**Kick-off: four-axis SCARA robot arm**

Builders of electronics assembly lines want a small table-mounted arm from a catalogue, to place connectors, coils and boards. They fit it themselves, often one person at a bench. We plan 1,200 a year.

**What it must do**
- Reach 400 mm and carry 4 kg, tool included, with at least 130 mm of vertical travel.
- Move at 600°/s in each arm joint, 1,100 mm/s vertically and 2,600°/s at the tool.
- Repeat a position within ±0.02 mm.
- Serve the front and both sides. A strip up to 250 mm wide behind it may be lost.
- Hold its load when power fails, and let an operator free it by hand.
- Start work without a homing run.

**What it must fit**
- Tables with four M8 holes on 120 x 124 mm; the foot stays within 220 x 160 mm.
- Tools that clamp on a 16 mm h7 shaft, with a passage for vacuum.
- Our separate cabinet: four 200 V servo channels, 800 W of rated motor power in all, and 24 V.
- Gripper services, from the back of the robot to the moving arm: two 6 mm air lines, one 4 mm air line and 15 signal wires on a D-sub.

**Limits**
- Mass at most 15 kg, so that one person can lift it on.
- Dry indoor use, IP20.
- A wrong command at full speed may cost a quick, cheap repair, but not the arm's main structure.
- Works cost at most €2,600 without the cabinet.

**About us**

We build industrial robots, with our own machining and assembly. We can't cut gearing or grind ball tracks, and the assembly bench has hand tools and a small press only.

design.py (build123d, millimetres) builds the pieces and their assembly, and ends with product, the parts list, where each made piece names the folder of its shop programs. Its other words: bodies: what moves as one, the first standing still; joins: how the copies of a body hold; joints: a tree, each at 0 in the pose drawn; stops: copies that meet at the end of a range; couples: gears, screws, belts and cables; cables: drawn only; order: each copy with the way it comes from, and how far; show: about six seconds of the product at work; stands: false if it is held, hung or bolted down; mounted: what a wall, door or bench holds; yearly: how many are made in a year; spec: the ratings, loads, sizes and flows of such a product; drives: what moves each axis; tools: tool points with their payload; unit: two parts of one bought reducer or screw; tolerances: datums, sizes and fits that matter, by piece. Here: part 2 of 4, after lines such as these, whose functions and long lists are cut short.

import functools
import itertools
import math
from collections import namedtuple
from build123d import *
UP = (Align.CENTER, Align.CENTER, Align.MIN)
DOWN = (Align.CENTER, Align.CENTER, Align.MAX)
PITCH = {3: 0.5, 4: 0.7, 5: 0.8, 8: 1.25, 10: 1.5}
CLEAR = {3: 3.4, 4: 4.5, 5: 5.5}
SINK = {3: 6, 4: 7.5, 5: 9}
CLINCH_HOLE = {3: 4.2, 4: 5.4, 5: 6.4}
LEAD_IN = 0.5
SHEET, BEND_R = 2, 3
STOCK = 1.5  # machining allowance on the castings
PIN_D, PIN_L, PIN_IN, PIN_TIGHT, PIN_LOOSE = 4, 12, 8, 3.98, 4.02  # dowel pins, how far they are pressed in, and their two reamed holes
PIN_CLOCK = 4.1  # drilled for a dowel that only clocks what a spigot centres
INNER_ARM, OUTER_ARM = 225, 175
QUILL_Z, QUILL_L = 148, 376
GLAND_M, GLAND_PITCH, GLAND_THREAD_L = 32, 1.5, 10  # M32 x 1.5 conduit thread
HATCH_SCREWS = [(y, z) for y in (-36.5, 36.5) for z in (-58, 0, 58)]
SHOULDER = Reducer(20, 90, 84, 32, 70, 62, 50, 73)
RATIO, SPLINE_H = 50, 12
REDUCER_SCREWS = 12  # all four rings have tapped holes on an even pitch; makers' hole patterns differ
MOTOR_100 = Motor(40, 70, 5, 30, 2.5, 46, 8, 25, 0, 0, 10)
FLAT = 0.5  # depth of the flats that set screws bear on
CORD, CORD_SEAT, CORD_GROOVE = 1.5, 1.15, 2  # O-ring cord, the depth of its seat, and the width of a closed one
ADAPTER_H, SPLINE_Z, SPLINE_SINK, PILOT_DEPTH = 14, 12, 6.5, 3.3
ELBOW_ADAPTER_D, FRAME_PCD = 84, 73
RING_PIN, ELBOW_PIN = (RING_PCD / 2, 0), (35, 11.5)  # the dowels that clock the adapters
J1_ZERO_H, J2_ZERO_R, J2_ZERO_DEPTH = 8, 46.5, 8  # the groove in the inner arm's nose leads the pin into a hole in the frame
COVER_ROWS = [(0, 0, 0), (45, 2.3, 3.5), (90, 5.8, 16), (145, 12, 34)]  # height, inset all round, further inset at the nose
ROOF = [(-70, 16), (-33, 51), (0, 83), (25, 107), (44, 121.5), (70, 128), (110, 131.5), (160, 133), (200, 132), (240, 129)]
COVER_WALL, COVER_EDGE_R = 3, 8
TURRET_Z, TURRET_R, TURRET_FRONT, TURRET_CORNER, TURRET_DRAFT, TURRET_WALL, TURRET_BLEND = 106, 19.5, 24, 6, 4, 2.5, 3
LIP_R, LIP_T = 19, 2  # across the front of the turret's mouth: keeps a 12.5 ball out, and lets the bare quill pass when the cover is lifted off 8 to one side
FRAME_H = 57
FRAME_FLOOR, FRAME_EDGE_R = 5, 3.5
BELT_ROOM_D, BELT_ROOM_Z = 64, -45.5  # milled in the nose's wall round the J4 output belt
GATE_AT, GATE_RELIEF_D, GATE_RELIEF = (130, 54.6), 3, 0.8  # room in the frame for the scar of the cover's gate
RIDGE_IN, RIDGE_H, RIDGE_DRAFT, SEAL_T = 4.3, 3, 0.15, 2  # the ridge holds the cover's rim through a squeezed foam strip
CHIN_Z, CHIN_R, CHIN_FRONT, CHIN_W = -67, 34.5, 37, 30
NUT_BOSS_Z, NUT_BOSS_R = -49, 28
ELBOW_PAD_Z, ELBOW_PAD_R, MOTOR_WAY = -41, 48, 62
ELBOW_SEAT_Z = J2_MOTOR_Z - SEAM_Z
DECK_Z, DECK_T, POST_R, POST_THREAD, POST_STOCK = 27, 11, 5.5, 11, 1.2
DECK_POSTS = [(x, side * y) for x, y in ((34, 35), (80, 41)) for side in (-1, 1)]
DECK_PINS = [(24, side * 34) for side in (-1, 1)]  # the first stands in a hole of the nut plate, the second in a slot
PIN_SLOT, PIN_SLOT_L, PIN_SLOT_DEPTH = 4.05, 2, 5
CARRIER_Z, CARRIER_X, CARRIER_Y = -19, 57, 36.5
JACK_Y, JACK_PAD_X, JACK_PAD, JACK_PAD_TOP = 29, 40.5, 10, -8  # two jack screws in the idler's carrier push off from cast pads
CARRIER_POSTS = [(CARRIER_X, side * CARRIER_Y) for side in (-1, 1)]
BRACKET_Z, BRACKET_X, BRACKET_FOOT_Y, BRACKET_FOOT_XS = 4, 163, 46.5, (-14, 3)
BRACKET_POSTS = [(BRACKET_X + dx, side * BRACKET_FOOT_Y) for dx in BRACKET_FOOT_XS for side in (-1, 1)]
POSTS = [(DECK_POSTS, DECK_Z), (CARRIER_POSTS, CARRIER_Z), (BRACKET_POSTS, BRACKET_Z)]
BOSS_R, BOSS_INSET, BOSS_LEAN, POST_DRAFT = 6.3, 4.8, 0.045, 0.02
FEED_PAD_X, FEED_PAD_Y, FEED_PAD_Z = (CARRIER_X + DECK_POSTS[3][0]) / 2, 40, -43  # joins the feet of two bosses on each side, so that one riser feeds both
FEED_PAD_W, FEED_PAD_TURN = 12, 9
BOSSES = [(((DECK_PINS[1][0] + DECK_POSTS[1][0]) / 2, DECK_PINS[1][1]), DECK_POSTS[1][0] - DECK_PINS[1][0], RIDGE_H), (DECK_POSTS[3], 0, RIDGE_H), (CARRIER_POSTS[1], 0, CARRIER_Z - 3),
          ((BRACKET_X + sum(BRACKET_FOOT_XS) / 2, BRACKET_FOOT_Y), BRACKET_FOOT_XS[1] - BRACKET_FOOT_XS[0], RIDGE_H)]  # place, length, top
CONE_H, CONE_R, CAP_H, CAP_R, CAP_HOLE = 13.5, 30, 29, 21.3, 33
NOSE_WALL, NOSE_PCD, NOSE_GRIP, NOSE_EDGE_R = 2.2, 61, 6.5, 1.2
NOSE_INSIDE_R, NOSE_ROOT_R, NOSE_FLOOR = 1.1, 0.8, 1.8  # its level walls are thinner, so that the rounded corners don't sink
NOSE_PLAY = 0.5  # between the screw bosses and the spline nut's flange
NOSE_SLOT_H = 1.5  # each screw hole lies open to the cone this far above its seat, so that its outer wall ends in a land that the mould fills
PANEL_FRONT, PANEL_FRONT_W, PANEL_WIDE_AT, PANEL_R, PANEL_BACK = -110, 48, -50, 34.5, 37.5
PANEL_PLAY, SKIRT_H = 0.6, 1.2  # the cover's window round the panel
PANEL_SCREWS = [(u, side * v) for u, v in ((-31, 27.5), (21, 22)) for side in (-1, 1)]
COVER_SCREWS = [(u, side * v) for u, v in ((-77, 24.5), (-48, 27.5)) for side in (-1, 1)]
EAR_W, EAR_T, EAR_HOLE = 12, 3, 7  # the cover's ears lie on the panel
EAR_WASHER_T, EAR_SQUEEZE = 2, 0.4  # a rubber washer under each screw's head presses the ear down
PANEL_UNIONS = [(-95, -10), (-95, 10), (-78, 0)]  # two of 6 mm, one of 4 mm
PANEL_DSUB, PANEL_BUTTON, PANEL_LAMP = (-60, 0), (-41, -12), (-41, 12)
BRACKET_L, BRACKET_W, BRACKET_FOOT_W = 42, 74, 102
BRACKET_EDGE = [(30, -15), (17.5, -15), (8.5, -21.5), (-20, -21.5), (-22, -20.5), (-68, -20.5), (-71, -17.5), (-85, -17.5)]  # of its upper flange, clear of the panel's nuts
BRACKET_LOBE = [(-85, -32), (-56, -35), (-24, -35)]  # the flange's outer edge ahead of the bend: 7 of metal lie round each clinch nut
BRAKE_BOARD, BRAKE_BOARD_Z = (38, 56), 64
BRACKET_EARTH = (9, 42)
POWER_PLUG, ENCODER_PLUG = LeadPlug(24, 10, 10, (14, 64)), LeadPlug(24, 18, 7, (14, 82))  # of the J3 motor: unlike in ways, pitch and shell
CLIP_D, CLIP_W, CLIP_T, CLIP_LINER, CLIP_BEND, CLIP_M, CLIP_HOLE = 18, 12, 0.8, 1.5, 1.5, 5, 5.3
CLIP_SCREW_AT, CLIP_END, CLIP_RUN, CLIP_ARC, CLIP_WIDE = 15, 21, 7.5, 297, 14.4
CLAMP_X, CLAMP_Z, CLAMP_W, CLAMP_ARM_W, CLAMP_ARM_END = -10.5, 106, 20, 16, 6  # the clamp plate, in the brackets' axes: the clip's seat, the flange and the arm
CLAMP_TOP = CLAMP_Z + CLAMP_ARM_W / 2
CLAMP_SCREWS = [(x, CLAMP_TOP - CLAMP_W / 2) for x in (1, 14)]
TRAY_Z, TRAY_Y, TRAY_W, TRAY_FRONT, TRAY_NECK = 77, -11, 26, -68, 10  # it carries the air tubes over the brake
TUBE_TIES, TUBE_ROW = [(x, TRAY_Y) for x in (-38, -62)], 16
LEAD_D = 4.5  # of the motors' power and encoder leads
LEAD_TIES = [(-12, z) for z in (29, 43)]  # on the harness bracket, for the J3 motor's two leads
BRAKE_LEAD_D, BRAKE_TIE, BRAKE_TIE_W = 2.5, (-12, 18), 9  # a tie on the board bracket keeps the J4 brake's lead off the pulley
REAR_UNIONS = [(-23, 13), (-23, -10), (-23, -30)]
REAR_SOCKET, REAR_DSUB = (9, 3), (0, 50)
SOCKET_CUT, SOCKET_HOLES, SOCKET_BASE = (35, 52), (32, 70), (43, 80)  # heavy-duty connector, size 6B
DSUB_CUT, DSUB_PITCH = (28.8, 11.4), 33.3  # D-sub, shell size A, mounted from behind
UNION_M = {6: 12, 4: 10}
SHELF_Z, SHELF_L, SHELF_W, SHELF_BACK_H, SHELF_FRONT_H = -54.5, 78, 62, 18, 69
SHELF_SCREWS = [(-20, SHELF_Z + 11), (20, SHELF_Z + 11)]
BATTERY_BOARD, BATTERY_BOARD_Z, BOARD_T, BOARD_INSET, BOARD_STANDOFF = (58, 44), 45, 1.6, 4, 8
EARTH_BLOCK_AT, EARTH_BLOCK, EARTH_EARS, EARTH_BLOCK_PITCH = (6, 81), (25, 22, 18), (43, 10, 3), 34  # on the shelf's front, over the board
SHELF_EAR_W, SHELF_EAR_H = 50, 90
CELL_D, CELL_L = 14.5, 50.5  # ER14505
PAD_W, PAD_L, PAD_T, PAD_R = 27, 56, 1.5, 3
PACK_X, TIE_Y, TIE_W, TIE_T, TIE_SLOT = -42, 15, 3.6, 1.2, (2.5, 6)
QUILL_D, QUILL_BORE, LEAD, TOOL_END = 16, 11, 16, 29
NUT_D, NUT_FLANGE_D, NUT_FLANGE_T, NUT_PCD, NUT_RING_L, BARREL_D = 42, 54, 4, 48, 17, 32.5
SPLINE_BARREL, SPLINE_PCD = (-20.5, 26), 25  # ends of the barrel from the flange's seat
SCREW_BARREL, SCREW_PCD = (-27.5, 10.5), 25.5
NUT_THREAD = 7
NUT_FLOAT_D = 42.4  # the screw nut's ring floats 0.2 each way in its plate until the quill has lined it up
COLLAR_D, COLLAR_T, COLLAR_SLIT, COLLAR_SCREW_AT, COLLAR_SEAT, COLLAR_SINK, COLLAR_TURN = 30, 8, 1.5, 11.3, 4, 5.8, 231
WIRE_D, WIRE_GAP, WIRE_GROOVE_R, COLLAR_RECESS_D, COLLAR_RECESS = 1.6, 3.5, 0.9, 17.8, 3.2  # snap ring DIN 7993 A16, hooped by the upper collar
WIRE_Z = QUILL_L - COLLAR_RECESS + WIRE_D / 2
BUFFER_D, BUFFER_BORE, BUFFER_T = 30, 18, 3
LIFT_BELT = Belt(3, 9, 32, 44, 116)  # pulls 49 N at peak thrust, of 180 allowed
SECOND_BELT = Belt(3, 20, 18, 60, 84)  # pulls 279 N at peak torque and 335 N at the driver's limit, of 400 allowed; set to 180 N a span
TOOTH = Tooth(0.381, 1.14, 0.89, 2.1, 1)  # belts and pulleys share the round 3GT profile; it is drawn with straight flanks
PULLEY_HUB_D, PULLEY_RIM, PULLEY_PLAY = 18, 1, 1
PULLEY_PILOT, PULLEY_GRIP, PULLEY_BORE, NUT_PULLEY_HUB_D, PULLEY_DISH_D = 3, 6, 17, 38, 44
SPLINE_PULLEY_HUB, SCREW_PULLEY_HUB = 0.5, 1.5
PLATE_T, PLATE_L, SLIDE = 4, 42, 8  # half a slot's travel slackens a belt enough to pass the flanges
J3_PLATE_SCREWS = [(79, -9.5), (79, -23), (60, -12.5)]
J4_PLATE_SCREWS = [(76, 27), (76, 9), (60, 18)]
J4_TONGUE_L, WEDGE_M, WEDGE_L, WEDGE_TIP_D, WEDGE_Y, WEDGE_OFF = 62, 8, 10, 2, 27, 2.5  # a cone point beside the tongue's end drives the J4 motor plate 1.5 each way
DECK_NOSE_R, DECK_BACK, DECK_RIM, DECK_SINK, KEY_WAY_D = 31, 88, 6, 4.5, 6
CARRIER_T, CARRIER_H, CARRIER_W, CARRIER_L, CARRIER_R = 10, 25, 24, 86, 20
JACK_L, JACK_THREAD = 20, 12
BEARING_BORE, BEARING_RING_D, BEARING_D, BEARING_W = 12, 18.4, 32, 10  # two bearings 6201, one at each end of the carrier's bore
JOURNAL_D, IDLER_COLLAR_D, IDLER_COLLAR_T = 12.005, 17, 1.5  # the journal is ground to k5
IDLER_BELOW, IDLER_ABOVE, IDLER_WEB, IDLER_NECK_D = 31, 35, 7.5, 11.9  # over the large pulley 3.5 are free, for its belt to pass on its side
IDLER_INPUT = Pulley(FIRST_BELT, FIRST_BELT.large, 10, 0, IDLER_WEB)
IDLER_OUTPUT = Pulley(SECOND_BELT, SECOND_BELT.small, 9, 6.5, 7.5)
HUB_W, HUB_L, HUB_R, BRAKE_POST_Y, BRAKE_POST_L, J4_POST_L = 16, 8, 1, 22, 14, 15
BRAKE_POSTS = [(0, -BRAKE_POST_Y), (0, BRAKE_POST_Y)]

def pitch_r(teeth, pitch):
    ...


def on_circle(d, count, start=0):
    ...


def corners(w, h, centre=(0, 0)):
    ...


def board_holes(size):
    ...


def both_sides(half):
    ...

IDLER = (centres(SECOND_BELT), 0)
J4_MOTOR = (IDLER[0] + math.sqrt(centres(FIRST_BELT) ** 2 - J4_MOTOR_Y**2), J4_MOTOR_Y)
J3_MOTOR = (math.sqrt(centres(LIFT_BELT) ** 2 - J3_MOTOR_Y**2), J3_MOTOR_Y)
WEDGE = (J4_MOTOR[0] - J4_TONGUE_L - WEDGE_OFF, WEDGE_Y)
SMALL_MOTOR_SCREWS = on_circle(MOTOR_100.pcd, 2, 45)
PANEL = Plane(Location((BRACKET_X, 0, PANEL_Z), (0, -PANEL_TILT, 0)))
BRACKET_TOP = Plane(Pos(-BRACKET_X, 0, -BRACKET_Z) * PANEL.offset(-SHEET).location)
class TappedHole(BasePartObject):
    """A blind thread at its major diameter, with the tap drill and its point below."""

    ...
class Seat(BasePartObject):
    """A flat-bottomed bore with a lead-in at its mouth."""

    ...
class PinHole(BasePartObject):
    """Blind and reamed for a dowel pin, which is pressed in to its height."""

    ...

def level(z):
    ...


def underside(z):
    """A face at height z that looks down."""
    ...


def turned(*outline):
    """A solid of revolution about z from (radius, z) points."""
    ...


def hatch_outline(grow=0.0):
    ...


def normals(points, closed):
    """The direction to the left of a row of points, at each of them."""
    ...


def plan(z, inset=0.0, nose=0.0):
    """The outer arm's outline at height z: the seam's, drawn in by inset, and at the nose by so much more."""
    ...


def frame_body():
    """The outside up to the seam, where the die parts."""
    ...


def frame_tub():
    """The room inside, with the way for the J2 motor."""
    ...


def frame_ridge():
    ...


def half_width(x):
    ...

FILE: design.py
def frame_posts():
    """As cast, with stock on their tops; they stand on bosses that run into the walls."""
    with BuildPart() as posts:
        for (x, y), length, top in BOSSES:
            for z in (FRAME_FLOOR - FRAME_H - 1, top):
                r, inset = BOSS_R + (top - z) * POST_DRAFT, BOSS_INSET - z * BOSS_LEAN
                ends = (x - length / 2 - r, x + length / 2 + r)
                with BuildSketch(level(z)) as section:
                    Polygon(*[(end, y - r) for end in ends], *[(end, half_width(end) - inset) for end in ends[::-1]], align=None)
                    fillet(section.vertices().group_by(Axis.Y)[0], r - 0.2)
            loft(ruled=True)
        for z in (RIDGE_H - 4, DECK_Z + POST_STOCK):  # each front post takes a screw and a dowel
            with BuildSketch(level(z)):
                SlotCenterPoint((Vector(DECK_POSTS[1]) + Vector(DECK_PINS[1])) / 2, DECK_POSTS[1], 2 * (POST_R + (DECK_Z + POST_STOCK - z) * POST_DRAFT))
        loft(ruled=True)
        for z in (FRAME_FLOOR - FRAME_H - 1, JACK_PAD_TOP):  # the pad of a jack screw
            lean = (CARRIER_Z + CARRIER_T / 2 - z) * POST_DRAFT
            with BuildSketch(Plane((JACK_PAD_X - JACK_PAD / 2, JACK_Y + 1, z))):
                RectangleRounded(JACK_PAD + 2 * lean, JACK_PAD + 2 * lean, 2)
        loft(ruled=True)
        with BuildSketch(Plane((FEED_PAD_X, FEED_PAD_Y, FEED_PAD_Z))):
            Rectangle(DECK_POSTS[3][0] - CARRIER_X, FEED_PAD_W, rotation=FEED_PAD_TURN)
        extrude(amount=FRAME_FLOOR - FRAME_H - 1 - FEED_PAD_Z, taper=-3)
        mirror(about=Plane.XZ)
        for places, top in POSTS:
            foot = min(top, RIDGE_H) - 4
            with Locations(*[(x, y, foot) for x, y in places if (x, y) not in DECK_POSTS[:2]]):
                Cone(POST_R + (top - foot) * POST_DRAFT, POST_R, top + POST_STOCK - foot, align=UP)
    return posts.part


def make_frame():
    with BuildPart() as frame:
        add(frame_body())
        add(frame_ridge())
        add(frame_tub(), mode=Mode.SUBTRACT)
        add(frame_posts())
        with Locations(underside(CHIN_Z)):
            Cylinder(2 * CHIN_R, 2 * STOCK, align=UP, mode=Mode.SUBTRACT)
            Seat(NUT_D, NUT_BOSS_Z - CHIN_Z)
            with Locations(*on_circle(NUT_PCD, 6, 30), *on_circle(NOSE_PCD, 4, 45)):
                TappedHole(3, NUT_THREAD)
        with Locations(Pos(OUTER_ARM, 0) * underside(-FRAME_H).location):
            Seat(ELBOW_ADAPTER_D, ELBOW_SEAT_Z + FRAME_H)
            with Locations((-J2_ZERO_R, 0)):
                PinHole(PIN_LOOSE, J2_ZERO_DEPTH)
        with Locations((OUTER_ARM + ELBOW_PIN[0], ELBOW_PIN[1])), Locations(underside(ELBOW_SEAT_Z)):
            Seat(PIN_CLOCK, ELBOW_PAD_Z + 1 - ELBOW_SEAT_Z)
        with Locations(level(BELT_ROOM_Z)):
            Cylinder(BELT_ROOM_D / 2, RIDGE_H - BELT_ROOM_Z, align=UP, mode=Mode.SUBTRACT)
        split(bisect_by=level(DECK_Z), keep=Keep.BOTTOM)
        with Locations(level(DECK_Z)), Locations(*DECK_PINS):
            PinHole()
        with Locations((OUTER_ARM, 0, ELBOW_PAD_Z + 1)), Locations(*on_circle(FRAME_PCD, 4)):
            CounterBoreHole(CLEAR[5] / 2, SINK[5] / 2, 1, 10)
        for places, top in POSTS:
            with Locations(level(top)), Locations(*places):
                Cylinder(POST_R + 0.5, 2, align=UP, mode=Mode.SUBTRACT)
                TappedHole(4, POST_THREAD)
        with Locations((*GATE_AT, -GATE_RELIEF)):
            Cylinder(GATE_RELIEF_D / 2, GATE_RELIEF + RIDGE_H + 1, align=UP, mode=Mode.SUBTRACT)
    return frame.part


def hood(wall):
    """The cover's flowing body, or with wall the room inside it."""
    ridge = [Vector(*p) for p in ROOF]
    roof = [p - outward * wall for p, outward in zip(ridge, normals(ridge, False))]
    with BuildPart() as body:
        loft([plan(z, inset + wall, nose) for z, inset, nose in COVER_ROWS])
        with BuildSketch(Plane.XZ.offset(70)):
            with BuildLine():
                Spline(*roof)
                Polyline(roof[-1], (ROOF[-1][0], 160), (ROOF[0][0], 160), roof[0])
            make_face()
        extrude(amount=-140, mode=Mode.SUBTRACT)
        fillet([e for e in body.edges() if e.bounding_box().min.Z > 10], COVER_EDGE_R - wall)
    return body.part


def turret(wall):
    """The quill's turret, flat in front and round behind."""
    sections = []
    for z in (30, TURRET_Z):
        grow = (TURRET_Z - z) * math.tan(math.radians(TURRET_DRAFT)) - wall
        r, front = TURRET_R + grow, -TURRET_FRONT - grow
        with BuildSketch(level(z)) as outline:
            with BuildLine():
                Polyline((0, r), (front, r - 1.5), (front, 1.5 - r), (0, -r))
                ThreePointArc((0, -r), (r, 0), (0, r))
            make_face()
            fillet(outline.vertices().group_by(Axis.X)[0], TURRET_CORNER + grow)
        sections.append(outline.sketch)
    with BuildPart() as body:
        loft(sections, ruled=True)
    return body.part


def panel_outline(grow=0.0):
    r, half = PANEL_R + grow, PANEL_FRONT_W / 2 + grow
    centre = PANEL_BACK - PANEL_R
    with BuildSketch() as outline:
        with BuildLine():
            Polyline(*both_sides([(centre, r), (PANEL_WIDE_AT, r), (PANEL_FRONT - grow, half)]))
            ThreePointArc((centre, -r), (centre + r, 0), (centre, r))
        make_face()
        fillet(outline.vertices().group_by(Axis.X)[1], 150 + grow)
        fillet(outline.vertices().group_by(Axis.X)[0], 7 + grow)
    return outline.sketch


def well(plane, grow, height):
    """The panel's outline, drawn up or down from a plane with draft."""
    with BuildPart() as body:
        loft([plane * panel_outline(PANEL_PLAY + grow), Pos(0, 0, height) * (plane * panel_outline(PANEL_PLAY + grow + 1))], ruled=True)
    return body.part


def ears():
    with BuildPart() as body:
        for u, v in COVER_SCREWS:
            for z, draft in ((0, 0), (EAR_T, 0.6)):
                with BuildSketch(PANEL.offset(z)):
                    SlotCenterPoint((u, 1.25 * v), (u, v), EAR_W - draft)
            loft(ruled=True)
    return body.part


@functools.cache
def cover_body():
    with BuildPart() as body:
        add(hood(0))
        add(turret(0))
        fillet(body.edges(Select.NEW), TURRET_BLEND)
        add(well(PANEL, 0, 16) - ears(), mode=Mode.SUBTRACT)
    return body.part


@functools.cache
def cover_room():
    """All that the core forms: the room, the turret's mouth, the window round the panel and the holes in the ears."""
    with BuildPart() as room:
        add(hood(COVER_WALL))
        add(turret(TURRET_WALL))
        fillet(room.edges(Select.NEW), TURRET_BLEND)
        with BuildPart(mode=Mode.SUBTRACT):  # leaves the lip across the front of the mouth
            with Locations(level(TURRET_Z - LIP_T)):
                Box(2 * TURRET_R, 2 * TURRET_FRONT, 2 * LIP_T, align=(Align.MAX, Align.CENTER, Align.MIN))
                Cone(LIP_R + 0.1, LIP_R - 0.1, 2 * LIP_T, align=UP, mode=Mode.SUBTRACT)
        add(well(PANEL.offset(-SKIRT_H), COVER_WALL - 0.5, 16), mode=Mode.SUBTRACT)
        add(well(PANEL, 0, -16))
        with Locations(*[PANEL.from_local_coords(p) - Vector(0, 0, 1) for p in COVER_SCREWS]):
            Cone(EAR_HOLE / 2 + 0.05, EAR_HOLE / 2 - 0.05, EAR_T + 1.3, align=UP)
    return room.part


def make_cover():
    with BuildPart() as cover:
        add(cover_body())
        add(cover_room(), mode=Mode.SUBTRACT)
    return cover.part


@functools.cache
def nose_body():
    with BuildPart() as body:
        with BuildSketch(Plane.XZ) as section:
            Polygon((0, 0), (0, -CAP_H), (CAP_R - 0.4, -CAP_H), (CAP_R, -CONE_H), (CONE_R, -CONE_H), (CHIN_R, 0), align=None)
            fillet([v for v in section.vertices() if v.X > 1 and v.Y < -1], NOSE_EDGE_R)
        revolve(axis=Axis.Z)
        with Locations(level(-NOSE_GRIP)), Locations(*on_circle(NOSE_PCD, 4, 45)):  # notches for the screw heads
            Cone(3.4, 3.1, CONE_H - NOSE_GRIP + 1, align=DOWN, mode=Mode.SUBTRACT)
        with BuildSketch(level(NOSE_SLOT_H - NOSE_GRIP)):
            with PolarLocations(CHIN_R, 4, 45):
                SlotCenterToCenter(2 * CHIN_R - NOSE_PCD, CLEAR[3])
        extrude(amount=-NOSE_SLOT_H, taper=-2, mode=Mode.SUBTRACT)
    return body.part


@functools.cache
def nose_room():
    wall = NOSE_WALL
    with BuildPart() as room:
        with BuildSketch(Plane.XZ) as section:
            Polygon((0, 0), (0, -CAP_H), (CAP_HOLE / 2, -CAP_H), (CAP_HOLE / 2 + 0.1, NOSE_FLOOR - CAP_H), (CAP_R - 0.4 - wall, NOSE_FLOOR - CAP_H),
                    (CAP_R - wall, NOSE_FLOOR - CONE_H), (CONE_R - wall + 0.5, NOSE_FLOOR - CONE_H), (CHIN_R - wall, 0), align=None)
            floor, knee, shoulder = section.vertices().sort_by(Axis.X)[-4:-1]
            fillet([floor, shoulder], NOSE_INSIDE_R)
            fillet(section.vertices().sort_by_distance(knee)[0], NOSE_EDGE_R + NOSE_FLOOR)
        revolve(axis=Axis.Z)
        with Locations(*on_circle(NOSE_PCD, 4, 45)):
            add(turned((0, 0), (0, -CONE_H), (5.4, -CONE_H), (5.2, wall - NOSE_GRIP), (3.5, wall - NOSE_GRIP), (3.4, 0)), mode=Mode.SUBTRACT)
            fillet([e for e in room.edges(Select.NEW) if e.bounding_box().min.Z < -NOSE_GRIP], NOSE_ROOT_R)
            Cone(CLEAR[3] / 2, CLEAR[3] / 2 + 0.15, NOSE_GRIP - NOSE_SLOT_H, align=DOWN)
        Cone(NUT_FLANGE_D / 2 + NOSE_PLAY, NUT_FLANGE_D / 2 + NOSE_PLAY + 0.1, NUT_FLANGE_T + NOSE_PLAY, align=DOWN)  # room for the spline nut's flange
    return room.part


def make_nose_cover():
    with BuildPart() as cover:
        add(nose_body())
        add(nose_room(), mode=Mode.SUBTRACT)
    return cover.part


# ---------------------------------------------------------------- quill drives


def deck_outline():
    (x1, y1), (_, y2) = DECK_POSTS[1], DECK_POSTS[3]
    shoulder = (x1 - 2, y1 + DECK_RIM)
    touch = math.atan2(shoulder[1], shoulder[0]) + math.acos(DECK_NOSE_R / math.hypot(*shoulder))
    nose = (DECK_NOSE_R * math.cos(touch), DECK_NOSE_R * math.sin(touch))
    with BuildSketch() as outline:
        with BuildLine():
            Polyline(*both_sides([nose, shoulder, (DECK_BACK, y2 + DECK_RIM + 1)]))
            ThreePointArc(nose, (-DECK_NOSE_R, 0), (nose[0], -nose[1]))
        make_face()
        fillet([v for v in outline.vertices() if v.X > 0], 6)
    return outline.sketch


def make_nut_plate():
    with BuildPart() as plate:
        extrude(deck_outline(), amount=DECK_T, dir=(0, 0, 1))
        with Locations(level(DECK_T)):
            Cylinder(NUT_FLANGE_D / 2 + 0.5, NUT_FLANGE_T, align=DOWN, mode=Mode.SUBTRACT)
            with Locations(*DECK_POSTS):
                CounterBoreHole(CLEAR[4] / 2, SINK[4] / 2, DECK_SINK, DECK_T)
            with Locations(*J3_PLATE_SCREWS):
                Hole(2)  # tapped through
            with Locations(WEDGE):
                Hole(WEDGE_M / 2)  # tapped through
        with Locations(level(DECK_T - NUT_FLANGE_T)):
            Seat(NUT_FLOAT_D, DECK_T)
            with Locations(*on_circle(NUT_PCD, 6, 30)):
                Hole(1.5)  # tapped through
        with Locations(DECK_PINS[0]), Locations(underside(0)):
            Seat(PIN_LOOSE, DECK_T)
        with BuildSketch():
            with Locations(DECK_PINS[1]):
                SlotCenterToCenter(PIN_SLOT_L, PIN_SLOT, rotation=90)
        extrude(amount=PIN_SLOT_DEPTH, mode=Mode.SUBTRACT)
        with Locations(*CARRIER_POSTS):  # for the key that tightens the idler carrier's screws
            Hole(KEY_WAY_D / 2)
        with BuildSketch():  # the J4 motor plate slides under these
            with Locations(*J4_PLATE_SCREWS):
                SlotCenterToCenter(SLIDE, CLEAR[4])
        extrude(amount=DECK_T, mode=Mode.SUBTRACT)
    return plate.part


def motor_plate_outline(tongue):
    """A pad for a 40 mm motor and the posts of its brake, and a tongue toward the nut plate."""
    with BuildSketch() as outline:
        Rectangle(PLATE_L, 2 * (BRAKE_POST_Y + 4))
        with Locations((tongue[0], tongue[1])):
            Rectangle(-tongue[0], tongue[2] - tongue[1], align=Align.MIN)
        fillet(outline.vertices(), 2.4)
        Circle(MOTOR_100.pilot / 2 + 0.1, mode=Mode.SUBTRACT)
    return outline.sketch


def from_motor(points, motor):
    return [(x - motor[0], y - motor[1]) for x, y in points]


LIFT_PLATE_THREADS = [(4, SMALL_MOTOR_SCREWS), (3, BRAKE_POSTS)]
TURN_PLATE_THREADS = [(4, SMALL_MOTOR_SCREWS + from_motor(J4_PLATE_SCREWS, J4_MOTOR)), (3, BRAKE_POSTS)]


def lift_plate_flat():
    with BuildSketch() as flat:
        add(motor_plate_outline((-65, -7, 20)))
        with Locations(*from_motor(J3_PLATE_SCREWS, J3_MOTOR)):
            SlotCenterToCenter(SLIDE, CLEAR[4], mode=Mode.SUBTRACT)
    return flat.sketch


def turn_plate_flat():
    return motor_plate_outline((-J4_TONGUE_L, -PLATE_L / 2, 9))


def motor_plate(flat, threads):
    with BuildPart() as plate:
        extrude(flat, amount=PLATE_T, dir=(0, 0, 1))
        for m, places in threads:
            with Locations(*places):
                Hole(m / 2)
    return plate.part


def make_lift_motor_plate():
    return motor_plate(lift_plate_flat(), LIFT_PLATE_THREADS)


def make_turn_motor_plate():
    return motor_plate(turn_plate_flat(), TURN_PLATE_THREADS)


CARRIER_SLOTS = from_motor(CARRIER_POSTS, IDLER)
JACK_HOLES = from_motor([(CARRIER_X - CARRIER_W / 2, side * JACK_Y) for side in (-1, 1)], IDLER)  # in the carrier's front face
BORE_GROOVE, SHAFT_GROOVE, BORE_CLIP_T, SHAFT_CLIP_T = (33.7, 1.3), (11.5, 1.1), 1.2, 1  # DIN 472 32 x 1.2 and DIN 471 12 x 1
BEARING_ZS = (0, CARRIER_H - BEARING_W)
CLIP_ZS = (BEARING_W, BEARING_ZS[1] - BORE_GROOVE[1])  # two circlips are the shoulders between the outer rings


def carrier_outline():
    with BuildSketch() as outline:
        with Locations((CARRIER_X - IDLER[0], 0)):
            SlotOverall(CARRIER_L, CARRIER_W, rotation=90)
        Circle(CARRIER_R)
        fillet([v for v in outline.vertices() if abs(math.hypot(v.X, v.Y) - CARRIER_R) < 0.01 and abs(v.Y) > 1], 7)
    return outline.sketch


def make_idler_carrier():
    with BuildPart() as carrier:
        extrude(carrier_outline(), amount=CARRIER_T, dir=(0, 0, 1))
        Cylinder(CARRIER_R, CARRIER_H, rotation=(0, 0, 180), align=UP)
        with Locations(level(CARRIER_H), underside(0)):
            Seat(BEARING_D, CARRIER_H - BEARING_W)
        with Locations(*[level(z) for z in CLIP_ZS]):
            Cylinder(BORE_GROOVE[0] / 2, BORE_GROOVE[1], align=UP, mode=Mode.SUBTRACT)
        with BuildSketch():
            with Locations(*CARRIER_SLOTS):
                SlotCenterToCenter(SLIDE, CLEAR[4])
        extrude(amount=CARRIER_T, mode=Mode.SUBTRACT)
        with Locations(*[Plane((x, y, CARRIER_T / 2), z_dir=(1, 0, 0)) for x, y in JACK_HOLES]):  # tapped in front; the key comes from behind
            Cylinder(2, JACK_THREAD, align=UP, mode=Mode.SUBTRACT)
            with Locations(level(JACK_THREAD)):
                Cylinder(CLEAR[4] / 2, CARRIER_W - JACK_THREAD, align=UP, mode=Mode.SUBTRACT)
    return carrier.part


IDLER_FLATS = [(IDLER_OUTPUT.bore, -IDLER_BELOW, 10), (IDLER_INPUT.bore, IDLER_ABOVE - IDLER_WEB + 1, IDLER_WEB - 1)]  # on the seat of this diameter: lower end, length


def make_idler_shaft():
    """z = 0 is the collar's face under the bearings."""
    with BuildPart() as shaft:
        Cylinder(IDLER_OUTPUT.bore / 2, IDLER_BELOW, align=DOWN)
        Cylinder(IDLER_INPUT.bore / 2, IDLER_ABOVE, align=UP)
        chamfer(shaft.edges().group_by(Axis.Z)[0] + shaft.edges().group_by(Axis.Z)[-1], LEAD_IN)
        Cylinder(IDLER_COLLAR_D / 2, IDLER_COLLAR_T, align=DOWN)
        Cylinder(JOURNAL_D / 2, CARRIER_H, align=UP)
        Cylinder(IDLER_NECK_D / 2, IDLER_ABOVE - IDLER_WEB, align=UP)  # leads the bearings on, and stops the large pulley
        with BuildSketch(level(0), level(CARRIER_H)):  # the wheel's run-out, and the circlip's groove
            Circle(JOURNAL_D / 2)
            Circle(SHAFT_GROOVE[0] / 2, mode=Mode.SUBTRACT)
        extrude(amount=SHAFT_GROOVE[1], mode=Mode.SUBTRACT)
        for d, z, length in IDLER_FLATS:
            with Locations((d / 2 - FLAT, 0, z)):
                Box(2, d, length, align=(Align.MIN, Align.CENTER, Align.MIN), mode=Mode.SUBTRACT)
    return shaft.part


def make_brake_hub():
    with BuildPart() as hub:
        with BuildSketch():
            RectangleRounded(HUB_W, HUB_W, HUB_R)
        extrude(amount=HUB_L)
        with Locations(underside(0)):
            Seat(MOTOR_100.shaft, HUB_L)
        with Locations(Plane((0, 0, HUB_L / 2), z_dir=(1, 0, 0))):
            Cylinder(2, HUB_W, align=UP, mode=Mode.SUBTRACT)
    return hub.part


def make_buffer():
    with BuildPart() as washer:
        Cylinder(BUFFER_D / 2, BUFFER_T, align=UP)
        Hole(BUFFER_BORE / 2)
    return washer.part


# ---------------------------------------------------------------- stop collars


def make_collar():
    """A slit clamp collar; the screw crosses the slit along y."""
    with BuildPart() as collar:
        Cylinder(COLLAR_D / 2, COLLAR_T)
        Hole(QUILL_D / 2)
        chamfer(collar.edges().filter_by(GeomType.CIRCLE), LEAD_IN)
        with Locations(level(COLLAR_T / 2)):
            Cylinder(COLLAR_RECESS_D / 2, COLLAR_RECESS, align=DOWN, mode=Mode.SUBTRACT)
        Box(COLLAR_D, COLLAR_SLIT, COLLAR_T, align=(Align.MIN, Align.CENTER, Align.CENTER), mode=Mode.SUBTRACT)
        with Locations(Plane((COLLAR_SCREW_AT, 0, 0), z_dir=(0, 1, 0))):
            Cylinder(1.5, COLLAR_D, align=DOWN, mode=Mode.SUBTRACT)
            Cylinder(CLEAR[3] / 2, COLLAR_D, align=UP, mode=Mode.SUBTRACT)
        with BuildSketch(Plane.XZ.offset(-COLLAR_SEAT)):  # the head's seat, open to the rim
            SlotCenterPoint((COLLAR_D / 2, 0), (COLLAR_SCREW_AT, 0), COLLAR_SINK)
        extrude(amount=-COLLAR_D, mode=Mode.SUBTRACT)
    return collar.part


# ---------------------------------------------------------------- panels and brackets


def holes(d, places):
    with Locations(*places):
        Circle(d / 2, mode=Mode.SUBTRACT)


def user_line_holes(unions, dsub, turn):
    """Three air unions and a 15-pin D-sub, as both panels have them."""
    for place, tube in zip(unions, (6, 6, 4)):
        holes(UNION_M[tube] + 0.3, [place])
    with Locations(Location(dsub, turn)):
        RectangleRounded(*DSUB_CUT, 2, mode=Mode.SUBTRACT)
        SlotCenterToCenter(DSUB_PITCH, 3.2, mode=Mode.SUBTRACT)


def user_panel_flat():
    with BuildSketch() as flat:
        add(panel_outline())
        holes(GLAND_M + 0.5, [(0, 0)])
        holes(CLEAR[4], PANEL_SCREWS + COVER_SCREWS)
        user_line_holes(PANEL_UNIONS, PANEL_DSUB, 90)
        holes(12.2, [PANEL_BUTTON])
        holes(10.2, [PANEL_LAMP])
    return flat.sketch


def make_user_panel():
    with BuildPart() as panel:
        extrude(user_panel_flat(), amount=SHEET, dir=(0, 0, -1))
    return panel.part

def rear_panel_flat():
    with BuildSketch() as flat:
        add(hatch_outline())
        holes(CLEAR[4], HATCH_SCREWS + SHELF_SCREWS)
        user_line_holes(REAR_UNIONS, REAR_DSUB, 0)
        with Locations(REAR_SOCKET):
            RectangleRounded(*SOCKET_CUT, 2, mode=Mode.SUBTRACT)
        holes(CLINCH_HOLE[4], corners(*SOCKET_HOLES, REAR_SOCKET))
    return flat.sketch


def make_rear_panel():
    with BuildPart() as panel:
        extrude(rear_panel_flat(), amount=SHEET, dir=(0, 0, 1))
    return panel.part


BEND_OUT = BEND_R + SHEET
BRACKET_INSIDE = SHEET - BRACKET_W / 2
BRACKET_STANDOFFS = [(x, BRAKE_BOARD_Z + z) for x, z in board_holes(BRAKE_BOARD)]
BRACKET_FOOT_HOLES = [(x - BRACKET_X, y) for x, y in BRACKET_POSTS if y < 0]


def bend(plane, centre, start, length):
    """A quarter bend about a point of a plane, drawn out to both sides of it."""
    with BuildSketch(plane) as section:
        with Locations(Location(centre, start)):
            Circle(BEND_OUT)
            Circle(BEND_R, mode=Mode.SUBTRACT)
            Rectangle(BEND_OUT, BEND_OUT, align=Align.MIN, mode=Mode.INTERSECT)
    extrude(section.sketch, amount=length / 2, both=True)


def bracket_arm_flat():
    """The flange under the user panel, with four clinch nuts."""
    edge = BEND_OUT - BRACKET_W / 2
    with BuildSketch() as flat:
        Polygon(*BRACKET_LOBE, (BRACKET_LOBE[-1][0], edge), (BRACKET_EDGE[0][0], edge), *BRACKET_EDGE, align=None)
        fillet(flat.vertices().group_by(Axis.X)[0] + flat.vertices().group_by(Axis.X)[-1], 5)
        holes(CLINCH_HOLE[4], [(u, v) for u, v in PANEL_SCREWS + COVER_SCREWS if v < 0])
    return flat.sketch


def bracket_foot_flat():
    with BuildSketch() as flat:
        with Locations((0, -BRACKET_W / 2 - BEND_R)):
            Rectangle(BRACKET_L, (BRACKET_FOOT_W - BRACKET_W) / 2 - BEND_R, align=(Align.CENTER, Align.MAX))
        fillet(flat.vertices().group_by(Axis.Y)[0], 4)
        holes(CLEAR[4], BRACKET_FOOT_HOLES)
    return flat.sketch


def tie_slots(place, width):
    """The two slots of a tie round so wide a row of leads."""
    with BuildSketch() as slots:
        with Locations(place), GridLocations(width + TIE_T, 0, 2, 1):
            SlotOverall(TIE_SLOT[1], TIE_SLOT[0], rotation=90)
    return slots.sketch


def bracket_leg_flat():
    end = BRACKET_L / 2
    tops = [BRACKET_TOP.from_local_coords((x, 0, -BEND_OUT)) for x in (end, -end)]
    with BuildSketch() as flat:
        Polygon((-end, BEND_OUT), (end, BEND_OUT), *[(p.X, p.Z) for p in tops], align=None)
    return flat.sketch


def harness_leg_flat():
    with BuildSketch() as flat:
        add(bracket_leg_flat())
        holes(CLINCH_HOLE[4], [BRACKET_EARTH, POWER_PLUG.at, ENCODER_PLUG.at])
        holes(CLEAR[4], CLAMP_SCREWS)
        for place in LEAD_TIES:
            add(tie_slots(place, 2 * LEAD_D), mode=Mode.SUBTRACT)
    return flat.sketch


def board_leg_flat():
    with BuildSketch() as flat:
        add(bracket_leg_flat())
        holes(CLINCH_HOLE[3], BRACKET_STANDOFFS)
        add(tie_slots(BRAKE_TIE, BRAKE_TIE_W), mode=Mode.SUBTRACT)
    return flat.sketch


def panel_bracket(leg):
    """A Z beside the J2 motor; its upper flange has the panel's slope."""
    half = BRACKET_W / 2
    with BuildPart() as bracket:
        extrude(Plane.XZ.offset(half) * leg, amount=SHEET, dir=(0, 1, 0))
        bend(Plane(BRACKET_TOP.origin, x_dir=(0, 1, 0), z_dir=BRACKET_TOP.x_dir), (BEND_OUT - half, -BEND_OUT), 90, BRACKET_L)
        extrude(BRACKET_TOP * bracket_arm_flat(), amount=SHEET, dir=-BRACKET_TOP.z_dir)
        bend(Plane.YZ, (-half - BEND_R, BEND_OUT), 270, BRACKET_L)
        extrude(bracket_foot_flat(), amount=SHEET, dir=(0, 0, 1))
    return bracket.part


def make_harness_bracket():
    return panel_bracket(harness_leg_flat())


def make_board_bracket():
    with BuildPart() as bracket:
        mirror(panel_bracket(board_leg_flat()), about=Plane.XZ)
    return bracket.part


CLAMP_EDGE, TRAY_ROOT = BRACKET_INSIDE + BEND_OUT, CLAMP_X - BEND_OUT  # where the web and the tray leave their bends


def clamp_web_flat():
    """Across the arm, in y and z: a leg down to the tray, and the arm that carries the clip."""
    leg, arm, foot = CLAMP_EDGE + TRAY_NECK, CLAMP_TOP - CLAMP_ARM_W, TRAY_Z + BEND_OUT
    with BuildSketch() as flat:
        Polygon((CLAMP_EDGE, foot), (leg, foot), (leg, arm), (CLAMP_ARM_END, arm), (CLAMP_ARM_END, CLAMP_TOP), (CLAMP_EDGE, CLAMP_TOP), align=None)
        fillet([v for v in flat.vertices() if v.X > CLAMP_EDGE + 1 and v.Y > foot + 1], 3)
        holes(CLINCH_HOLE[CLIP_M], [(-CLIP_SCREW_AT, CLAMP_Z)])
    return flat.sketch


def clamp_flange_flat():
    """On the harness bracket's leg, in x and z."""
    with BuildSketch() as flat:
        with Locations((BRACKET_L / 2, CLAMP_TOP)):
            Rectangle(BRACKET_L / 2 - CLAMP_X - BEND_R, CLAMP_W, align=Align.MAX)
        fillet(flat.vertices().group_by(Axis.X)[-1], 3)
        holes(CLINCH_HOLE[4], CLAMP_SCREWS)
    return flat.sketch


def clamp_tray_flat():
    near, far, neck = TRAY_Y - TRAY_W / 2, TRAY_Y + TRAY_W / 2, CLAMP_EDGE + TRAY_NECK
    with BuildSketch() as flat:
        bent, wide = TRAY_ROOT - 4, TUBE_TIES[0][0] + TIE_SLOT[1]
        Polygon((TRAY_ROOT, CLAMP_EDGE), (TRAY_ROOT, neck), (bent, neck), (wide, far), (TRAY_FRONT, far), (TRAY_FRONT, near), (wide, near), (bent, CLAMP_EDGE), align=None)
        fillet([v for v in flat.vertices() if v.X < TRAY_ROOT - 1], 3)
        for place in TUBE_TIES:
            add(tie_slots(Location(place, 90), TUBE_ROW), mode=Mode.SUBTRACT)
    return flat.sketch


def make_clamp_plate():
    with BuildPart() as plate:
        extrude(Plane.YZ.offset(CLAMP_X) * clamp_web_flat(), amount=SHEET, dir=(-1, 0, 0))
        bend(level(CLAMP_TOP - CLAMP_W / 2), (CLAMP_X + BEND_R, CLAMP_EDGE), 180, CLAMP_W)
        extrude(Plane.XZ.offset(-BRACKET_INSIDE) * clamp_flange_flat(), amount=SHEET, dir=(0, 1, 0))
        bend(Plane.XZ.offset(-CLAMP_EDGE - TRAY_NECK / 2), (TRAY_ROOT, TRAY_Z + BEND_OUT), 270, TRAY_NECK)
        extrude(level(TRAY_Z) * clamp_tray_flat(), amount=SHEET, dir=(0, 0, 1))
    return plate.part


EARTH_BLOCK_HOLES = [(side * EARTH_BLOCK_PITCH / 2, 0) for side in (-1, 1)]
SHELF_NUTS = [(EARTH_BLOCK_AT[0] + y, EARTH_BLOCK_AT[1]) for y, _ in EARTH_BLOCK_HOLES]
SHELF_STANDOFFS = [(y, BATTERY_BOARD_Z + z) for y, z in board_holes(BATTERY_BOARD)]
SHELF_SLOTS = corners(2 * CELL_D + TIE_T, 2 * TIE_Y, (PACK_X, 0))


def make_battery_shelf():
    """A channel: its back lies on the rear panel at x = 0, its floor carries the cells, its front the battery board and the earth block."""
    with BuildPart() as shelf:
        with BuildSketch(Plane.XZ) as section:
            Polygon((0, 0), (0, SHELF_BACK_H), (-SHEET, SHELF_BACK_H), (-SHEET, SHEET), (SHEET - SHELF_L, SHEET), (SHEET - SHELF_L, SHELF_FRONT_H), (-SHELF_L, SHELF_FRONT_H), (-SHELF_L, 0), align=None)
            fillet(section.vertices().group_by(Axis.Y)[1], BEND_R)
            fillet(section.vertices().group_by(Axis.Y)[0], BEND_OUT)
        extrude(amount=SHELF_W / 2, both=True)
        with Locations((-SHELF_L, EARTH_BLOCK_AT[0], SHELF_FRONT_H)):
            Box(SHEET, SHELF_EAR_W, SHELF_EAR_H - SHELF_FRONT_H, align=(Align.MIN, Align.CENTER, Align.MIN))
        with Locations(Plane.YZ), Locations(*[(y, z - SHELF_Z) for y, z in SHELF_SCREWS]):
            Cylinder(CLINCH_HOLE[4] / 2, SHEET, align=DOWN, mode=Mode.SUBTRACT)
        with Locations(Plane.YZ.offset(-SHELF_L)), Locations(*SHELF_STANDOFFS, *SHELF_NUTS):
            Cylinder(CLINCH_HOLE[3] / 2, SHEET, align=UP, mode=Mode.SUBTRACT)
        with BuildSketch():
            with Locations(*SHELF_SLOTS):
                SlotOverall(TIE_SLOT[1], TIE_SLOT[0], rotation=90)
        extrude(amount=SHEET, mode=Mode.SUBTRACT)
    return shelf.part


def make_battery_pad():
    """Keeps the cells off the steel."""
    with BuildPart() as pad:
        with BuildSketch():
            RectangleRounded(PAD_W, PAD_L, PAD_R)
        extrude(amount=PAD_T)
    return pad.part


def board(size):
    with BuildPart() as laminate:
        with BuildSketch():
            Rectangle(*size)
            holes(3.2, board_holes(size))
        extrude(amount=BOARD_T)
    return laminate.part


def make_battery_board():
    return board(BATTERY_BOARD)


def make_brake_board():
    return board(BRAKE_BOARD)


# ---------------------------------------------------------------- fasteners

CAP_HEAD = {3: (5.5, 2.5), 4: (7, 3), 5: (8.5, 4), 8: (13, 6), 10: (16, 8)}  # ISO 4762: head, key
BUTTON_HEAD = {3: (5.7, 1.65, 2), 4: (7.6, 2.2, 2.5)}  # ISO 7380: head, height, key
CLINCH_BODY = {3: (6.3, 1.5), 4: (7.9, 2), 5: (8.7, 2)}
WASHER_D, WASHER_T, SET_SCREW_L = 9, 0.8, 4
STEP_D, STEP_H, STEP_HEAD_D, STEP_SCREW_L = 6, EAR_T + EAR_WASHER_T - EAR_SQUEEZE, 10, 7


def hexagon(plane, across_flats, height, mode=Mode.ADD):
    with BuildSketch(plane) as section:
        RegularPolygon(across_flats / 2, 6, major_radius=False)
    extrude(section.sketch, amount=height, mode=mode)


def shank(m, length):
    tip = 0.7 * PITCH[m]
    return [(0, -length), (m / 2 - tip, -length), (m / 2, tip - length), (m / 2, 0)]


@functools.cache
def cap_screw(m, length, small_head=False):
    head, key = CAP_HEAD[m - 1 if small_head else m]
    with BuildPart() as screw:
        add(turned(*shank(m, length), (head / 2, 0), (head / 2, 0.9 * m), (head / 2 - 0.1 * m, m), (0, m)))
        hexagon(level(m), key, -0.55 * m, Mode.SUBTRACT)
    return screw.part


@functools.cache
def washer_screw(length):
    """An M4 cap screw with a captive washer; z = 0 is under the washer."""
    with BuildPart() as screw:
        with Locations(level(WASHER_T)):
            add(cap_screw(4, length))
        Cylinder(WASHER_D / 2, WASHER_T, align=UP)
    return screw.part


@functools.cache
def button_screw(m, length):
    head, height, key = BUTTON_HEAD[m]
    with BuildPart() as screw:
        add(turned(*shank(m, length), (head / 2, 0), (head / 2, 0.15 * height), (0.45 * head, 0.4 * height), (0.35 * head, 0.75 * height), (0.21 * head, height), (0, height)))
        hexagon(level(height), key, -0.6 * height, Mode.SUBTRACT)
    return screw.part


def make_cover_screw():
    """Its step bears on the panel and sets the squeeze of the rubber washer."""
    with BuildPart() as screw:
        add(turned(*shank(4, STEP_SCREW_L), (STEP_D / 2, 0), (STEP_D / 2, STEP_H), (STEP_HEAD_D / 2, STEP_H), (STEP_HEAD_D / 2, STEP_H + 1.1), (STEP_HEAD_D / 2 - 0.4, STEP_H + 1.5), (0, STEP_H + 1.5)))
        hexagon(level(STEP_H + 1.5), 2.5, -2.2, Mode.SUBTRACT)
    return screw.part


def flat_set_screw(length):
    with BuildPart() as screw:
        add(turned(*shank(4, length), (0, 0)))
        hexagon(Plane.XY, 2, -1.6, Mode.SUBTRACT)
    return screw.part


def make_wedge_screw():  # ISO 4027
    with BuildPart() as screw:
        add(turned((0, -WEDGE_L), (WEDGE_TIP_D / 2, -WEDGE_L), (WEDGE_M / 2, (WEDGE_M - WEDGE_TIP_D) / 2 - WEDGE_L), (WEDGE_M / 2, 0), (0, 0)))
        hexagon(Plane.XY, 4, -3, Mode.SUBTRACT)
    return screw.part


@functools.cache
def clinch_nut(m):
    d, height = CLINCH_BODY[m]
    return turned((m / 2, -0.9), (CLINCH_HOLE[m] / 2, -0.9), (CLINCH_HOLE[m] / 2, 0), (d / 2, 0), (d / 2, height), (m / 2, height))


def sleeve(bore, d, length):
    with BuildPart() as tube:
        Cylinder(d / 2, length, align=UP)
        Hole(bore / 2)
    return tube.part


def thin_nut(m, across_flats, height):
    with BuildPart() as nut:
        hexagon(Plane.XY, across_flats, height)
        Hole(m / 2)
    return nut.part


def hexagon_standoff(length):
    """M3, with a 6 mm stud below and a thread above."""
    with BuildPart() as standoff:
        hexagon(Plane.XY, 5.5, length)
        add(turned(*shank(3, 6), (0, 0)))
        with Locations(level(length)):
            Cylinder(1.5, min(length - 1, 7), align=DOWN, mode=Mode.SUBTRACT)
    return standoff.part


def make_dowel_pin():
    with BuildPart() as pin:
        Cylinder(PIN_D / 2, PIN_L, align=UP)
        chamfer(pin.edges().filter_by(GeomType.CIRCLE), PIN_D / 10)
    return pin.part


def make_snap_ring():  # DIN 7993 A16
    with BuildPart() as ring:
        Torus(QUILL_D / 2, WIRE_D / 2, major_angle=360 - math.degrees(2 * WIRE_GAP / QUILL_D))
    return ring.part


def o_ring(bore):
    with BuildPart() as ring:
        Torus((bore + CORD) / 2, CORD / 2)
    return ring.part


def make_bore_circlip():  # DIN 472 32 x 1.2
    with BuildPart() as ring:
        with BuildSketch():
            Circle(BORE_GROOVE[0] / 2)
            with Locations((0, -0.6)):
                Circle(14.3, mode=Mode.SUBTRACT)
            with Locations((-5.8, -12.7), (5.8, -12.7)):
                Circle(2.5)
                Circle(1.25, mode=Mode.SUBTRACT)
            Rectangle(6.6, BORE_GROOVE[0], align=(Align.CENTER, Align.MAX), mode=Mode.SUBTRACT)
        extrude(amount=BORE_CLIP_T)
    return ring.part


def make_shaft_circlip():  # DIN 471 12 x 1
    with BuildPart() as ring:
        with BuildSketch():
            with Locations((0, 0.4)):
                Circle(7.2)
            with Locations((-3.3, -6.5), (3.3, -6.5)):
                Circle(1.7)
                Circle(0.85, mode=Mode.SUBTRACT)
            Circle(SHAFT_GROOVE[0] / 2, mode=Mode.SUBTRACT)
            Rectangle(3.3, 20, align=(Align.CENTER, Align.MAX), mode=Mode.SUBTRACT)
        extrude(amount=SHAFT_CLIP_T)
    return ring.part


# ---------------------------------------------------------------- servo motors

ENCODER_L, MOTOR_PLUG_Y, MOTOR_PLUG_WS = 24, 8, (9, 13)  # the encoder's plug and the power plug differ
KEY_DEPTH = {4: 2.5, 5: 3}  # DIN 6885


def rotor_span(motor):
    return ENCODER_L + 10 - motor.length, -motor.flange - 14


def motor_plugs(motor):
    """Where the encoder lead and the power lead enter their plugs."""
    x, z = (motor.frame / 2 - 8, -motor.length) if motor.key else ((motor.frame + motor.plug) / 2, ENCODER_L / 2 - motor.length)
    return [(x, side * MOTOR_PLUG_Y, z) for side in (-1, 1)]


def motor_case(motor):
    """z = 0 is the flange's face; the shaft points up."""
    half, (low, high) = motor.frame / 2, rotor_span(motor)
    with BuildPart() as case:
        with BuildSketch():
            RectangleRounded(motor.frame, motor.frame, motor.frame / 15)
            holes(CLEAR[4], on_circle(motor.pcd, 4, 45))
        extrude(amount=-motor.flange)
        Cylinder(motor.pilot / 2 - 0.01, motor.pilot_l, align=UP)
        with BuildSketch():
            Rectangle(motor.frame, motor.frame)
            Rectangle(motor.pcd - 8.4, motor.pcd - 8.4, rotation=45, mode=Mode.INTERSECT)
        extrude(amount=-motor.length)
        if motor.key:  # the plugs stand on a step beside the encoder
            with Locations((half - 17, 0, -motor.length)):
                Box(half, motor.frame, ENCODER_L - 6, align=(Align.MIN, Align.CENTER, Align.MIN), mode=Mode.SUBTRACT)
        for place, width in zip(motor_plugs(motor), MOTOR_PLUG_WS):
            with Locations(place):
                Box(motor.plug, width, ENCODER_L - 6, align=UP)
        add(turned((0, low - 8), (motor.shaft / 2 + 0.02, low - 8), (motor.shaft / 2 + 0.02, low - 0.1), (half / 2 + 0.4, low - 0.1), (half / 2 + 0.4, high + 0.1), (motor.shaft / 2 + 0.02, high + 0.1), (motor.shaft / 2 + 0.02, motor.pilot_l), (0, motor.pilot_l)), mode=Mode.SUBTRACT)
    return case.part


def key_place(motor):
    return Plane((motor.shaft / 2 - KEY_DEPTH[motor.key], 0, motor.shaft_l - 2 - motor.key_l / 2), x_dir=(0, 0, 1), z_dir=(1, 0, 0))


def parallel_key(motor):
    with BuildPart() as key:
        with BuildSketch():
            SlotOverall(motor.key_l, motor.key)
        extrude(amount=motor.key)
    return key.part


def motor_rotor(motor, flats=1):
    r, (low, high) = motor.shaft / 2, rotor_span(motor)
    with BuildPart() as rotor:
        add(turned((0, low - 7), (r, low - 7), (r, low), (motor.frame / 4, low), (motor.frame / 4, high), (r, high), (r, motor.shaft_l - LEAD_IN), (r - LEAD_IN, motor.shaft_l), (0, motor.shaft_l)))
        if motor.key:
            with Locations(key_place(motor)):
                add(parallel_key(motor), mode=Mode.SUBTRACT)
            with Locations(level(motor.shaft_l)):
                TappedHole(4, 11)
        else:
            with Locations(level(4)), PolarLocations(r - FLAT, flats, 0, 90 * flats):
                Box(2, motor.shaft, motor.shaft_l, align=(Align.MIN, Align.CENTER, Align.MIN), mode=Mode.SUBTRACT)
    return rotor.part


# ---------------------------------------------------------------- strain wave reducers

HAT_T, GENERATOR_WALL = 3, 3


def roller_race(reducer, play):
    """The parting of the crossed roller bearing's two rings."""
    r, top = reducer.spline_d / 2 + play, reducer.length - HAT_T
    middle = (SPLINE_H + top) / 2
    return [(r, middle - 2), (r + 2, middle), (r, middle + 2), (r, top - 1 + 5 * play)]


def circular_spline(reducer):
    r, top = reducer.spline_d / 2 - 0.01, reducer.length - HAT_T - 1
    with BuildPart() as ring:
        add(turned((reducer.bore / 2, 0), (r - LEAD_IN, 0), (r, LEAD_IN), *roller_race(reducer, -0.01)[:-1], (r, top), (reducer.bore / 2 + 2, top), (reducer.bore / 2 + 2, SPLINE_H), (reducer.bore / 2, SPLINE_H)))
        with Locations(underside(0)), Locations(*on_circle(reducer.spline_pcd, REDUCER_SCREWS)):
            TappedHole(3, 7.5)
    return ring.part


def flexspline(reducer):
    """The thin hat, bolted to the bearing's outer ring."""
    r, tube, top = reducer.od / 2 - 0.01, reducer.bore / 2 - 0.05, reducer.length
    race = roller_race(reducer, 0.04)
    with BuildPart() as hat:
        add(turned((tube - 0.6, 1), (tube, 1), (tube, race[-1][1]), *race[::-1], (race[0][0], SPLINE_H), (r, SPLINE_H), (r, top - LEAD_IN), (r - LEAD_IN, top), (tube - 0.6, top)))
        with Locations(level(top)), Locations(*on_circle(reducer.pcd, REDUCER_SCREWS)):
            TappedHole(3, 7.5)
        if reducer is SHOULDER:  # this face looks up, and its groove keeps the output seal in place
            with BuildSketch(level(top)):
                Circle(reducer.seal_d / 2 + CORD_GROOVE)
                Circle(reducer.seal_d / 2, mode=Mode.SUBTRACT)
            extrude(amount=-CORD_SEAT, mode=Mode.SUBTRACT)
    return hat.part


def wave_generator(reducer, motor):
    cam, end = reducer.bore / 2 - 0.7, motor.shaft_l - SPLINE_Z
    with BuildPart() as generator:
        add(turned((motor.shaft / 2, 2), (cam, 2), (cam, 10), (12, 10), (12, end + GENERATOR_WALL), (CLEAR[4] / 2, end + GENERATOR_WALL), (CLEAR[4] / 2, end), (motor.shaft / 2, end)))
        Box(motor.shaft / 2 + motor.key - KEY_DEPTH[motor.key] + 0.3, motor.key, end, align=(Align.MIN, Align.CENTER, Align.MIN), mode=Mode.SUBTRACT)
    return generator.part


# ---------------------------------------------------------------- ball screw spline

TRACK_R, TRACK_SINK = 1.4, 0.5
SPLINE_TRACKS = on_circle(QUILL_D + 2 * (TRACK_R - TRACK_SINK), 4, 45)
RACE_D, RACE_Z = 36, (2, 7)


def make_quill():
    """z = 0 is the tool end, 16 h7 with a flat."""
    start = TOOL_END + COLLAR_T + LEAD / 2
    with BuildPart() as quill:
        Cylinder(QUILL_D / 2, QUILL_L, align=UP)
        Hole(QUILL_BORE / 2)
        chamfer(quill.edges().filter_by(GeomType.CIRCLE), LEAD_IN)
        with Locations((QUILL_D / 2 - FLAT, 0, 5)):
            Box(2, QUILL_D, 15, align=(Align.MIN, Align.CENTER, Align.MIN), mode=Mode.SUBTRACT)
        with Locations(*SPLINE_TRACKS):
            Cylinder(TRACK_R, QUILL_L, align=UP, mode=Mode.SUBTRACT)
        with Locations(level(WIRE_Z)):  # groove of the snap ring
            Torus((QUILL_D - WIRE_D) / 2 + WIRE_GROOVE_R, WIRE_GROOVE_R, mode=Mode.SUBTRACT)
        with BuildPart(mode=Mode.PRIVATE) as turn:  # the ball track
            with BuildSketch(Plane.XZ):
                Polygon((QUILL_D / 2 + 0.3, -1.3), (QUILL_D / 2 + 0.3, 1.3), (QUILL_D / 2 - 0.3, 0.5), (QUILL_D / 2 - 0.3, -0.5), align=None)
            sweep(path=Edge.make_helix(LEAD, LEAD, QUILL_D / 2), is_frenet=True)
        for k in range(int((QUILL_L - COLLAR_T - start) / LEAD)):
            add(Pos(0, 0, start + k * LEAD) * Rot(0, 0, 45) * turn.part, mode=Mode.SUBTRACT)
    return quill.part


def make_nut_ring():
    """The flanged outer ring of a nut's support bearing; z = 0 is the flange's seat."""
    bore, race, top = BARREL_D / 2 + 0.05, RACE_D / 2 + 0.03, NUT_RING_L - NUT_FLANGE_T
    with BuildPart() as ring:
        add(turned((bore, -NUT_FLANGE_T), (NUT_FLANGE_D / 2, -NUT_FLANGE_T), (NUT_FLANGE_D / 2, 0), (NUT_D / 2 - 0.01, 0), (NUT_D / 2 - 0.01, top - LEAD_IN), (NUT_D / 2 - LEAD_IN, top), (bore, top),
                   (bore, RACE_Z[1] + 0.03), (race, RACE_Z[1] + 0.03), (race, RACE_Z[0] - 0.03), (bore, RACE_Z[0] - 0.03)))
        with Locations(*on_circle(NUT_PCD, 6, 30)):
            Hole(CLEAR[3] / 2)
    return ring.part


def nut_barrel(ends, pcd, race):
    with BuildPart() as barrel:
        with Locations(level(ends[0])):
            Cylinder(BARREL_D / 2, ends[1] - ends[0], align=UP)
        chamfer(barrel.edges().filter_by(GeomType.CIRCLE), LEAD_IN)
        with Locations(level(race)):
            Cylinder(RACE_D / 2, RACE_Z[1] - RACE_Z[0], align=UP)
        Hole(QUILL_D / 2 + 0.02)
        with Locations(level(ends[1])), Locations(*on_circle(pcd, 4)):
            TappedHole(3, 7.5)
    return barrel.part


def make_spline_nut():
    with BuildPart() as nut:
        add(nut_barrel(SPLINE_BARREL, SPLINE_PCD, RACE_Z[0]))
        with Locations(level(SPLINE_BARREL[0] + 4)), Locations(*SPLINE_TRACKS):  # rows of balls
            Cylinder(TRACK_R - 0.02, SPLINE_BARREL[1] - SPLINE_BARREL[0] - 8, align=UP)
    return nut.part


def make_screw_nut():
    return nut_barrel(SCREW_BARREL, SCREW_PCD, -RACE_Z[1])


# ---------------------------------------------------------------- belts, pulleys and brake


def pulley_tip_r(teeth, pitch):
    return pitch_r(teeth, pitch) - TOOTH.land


def pulley_length(belt, hub):
    return hub + belt.width + PULLEY_PLAY + 2 * PULLEY_RIM


def belt_middle(belt, hub):
    return (hub + pulley_length(belt, hub)) / 2


def pulley_blank(belt, teeth, hub, hub_d, flanges=2):
    """z = 0 is the hub's end; a tooth points along x."""
    r = pulley_tip_r(teeth, belt.pitch)
    groove = [(-TOOTH.root / 2, r), (-TOOTH.tip / 2, r - TOOTH.height - 0.05), (TOOTH.tip / 2, r - TOOTH.height - 0.05), (TOOTH.root / 2, r)]
    rim = [Vector(reach, 0).rotate(Axis.Z, 360 * (k + 0.5) / teeth + math.degrees(across / r)) for k in range(teeth) for across, reach in groove]
    with BuildPart() as pulley:
        extrude(Face(Wire.make_polygon(rim)).moved(Pos(0, 0, hub)), amount=pulley_length(belt, hub) - hub, dir=(0, 0, 1))
        with Locations(*[level(hub), level(pulley_length(belt, hub) - PULLEY_RIM)][:flanges]):
            Cylinder(r + 2, PULLEY_RIM, align=UP)
        if hub:
            Cylinder(hub_d / 2, hub + PULLEY_RIM, align=UP)
    return pulley.part


def shaft_pulley(size):
    """The first of its two set screws points along x."""
    with BuildPart() as pulley:
        add(pulley_blank(size.belt, size.teeth, size.hub, PULLEY_HUB_D))
        Hole(size.bore / 2)
        with Locations(*[Plane((0, 0, size.grip / 2), z_dir=way) for way in ((1, 0, 0), (0, 1, 0))]):
            Cylinder(2, PULLEY_HUB_D / 2 if size.hub else pitch_r(size.teeth, size.belt.pitch), align=UP, mode=Mode.SUBTRACT)
        if size is IDLER_INPUT:  # dished, and flanged below only, so that the belt drops on from above
            with Locations(level(IDLER_WEB)):
                Cylinder(PULLEY_DISH_D / 2, size.belt.width, align=UP, mode=Mode.SUBTRACT)
            split(bisect_by=level(pulley_length(size.belt, size.hub) - PULLEY_RIM), keep=Keep.BOTTOM)
    return pulley.part


def nut_pulley_seat(pcd):
    """The pilot over the nut's barrel, the quill's way and the four screw holes."""
    with Locations(underside(0)):
        Seat(BARREL_D + 0.02, PULLEY_PILOT)
    Hole(PULLEY_BORE / 2)
    with Locations(*on_circle(pcd, 4)):
        Hole(CLEAR[3] / 2)


def make_spline_pulley():
    """Flanged below only, so that the belt drops on from above."""
    with BuildPart() as pulley:
        add(pulley_blank(SECOND_BELT, SECOND_BELT.large, SPLINE_PULLEY_HUB, NUT_PULLEY_HUB_D, flanges=1))
        nut_pulley_seat(SPLINE_PCD)
        with Locations(level(PULLEY_PILOT + PULLEY_GRIP)):
            Cylinder(PULLEY_DISH_D / 2, SECOND_BELT.width, align=UP, mode=Mode.SUBTRACT)
    return pulley.part


def make_screw_pulley():
    with BuildPart() as pulley:
        add(pulley_blank(LIFT_BELT, LIFT_BELT.large, SCREW_PULLEY_HUB, NUT_PULLEY_HUB_D))
        nut_pulley_seat(SCREW_PCD)
        with Locations(level(PULLEY_PILOT + PULLEY_GRIP)), Locations(*on_circle(SCREW_PCD, 4)):
            Cylinder(SINK[3] / 2, LIFT_BELT.width, align=UP, mode=Mode.SUBTRACT)
    return pulley.part
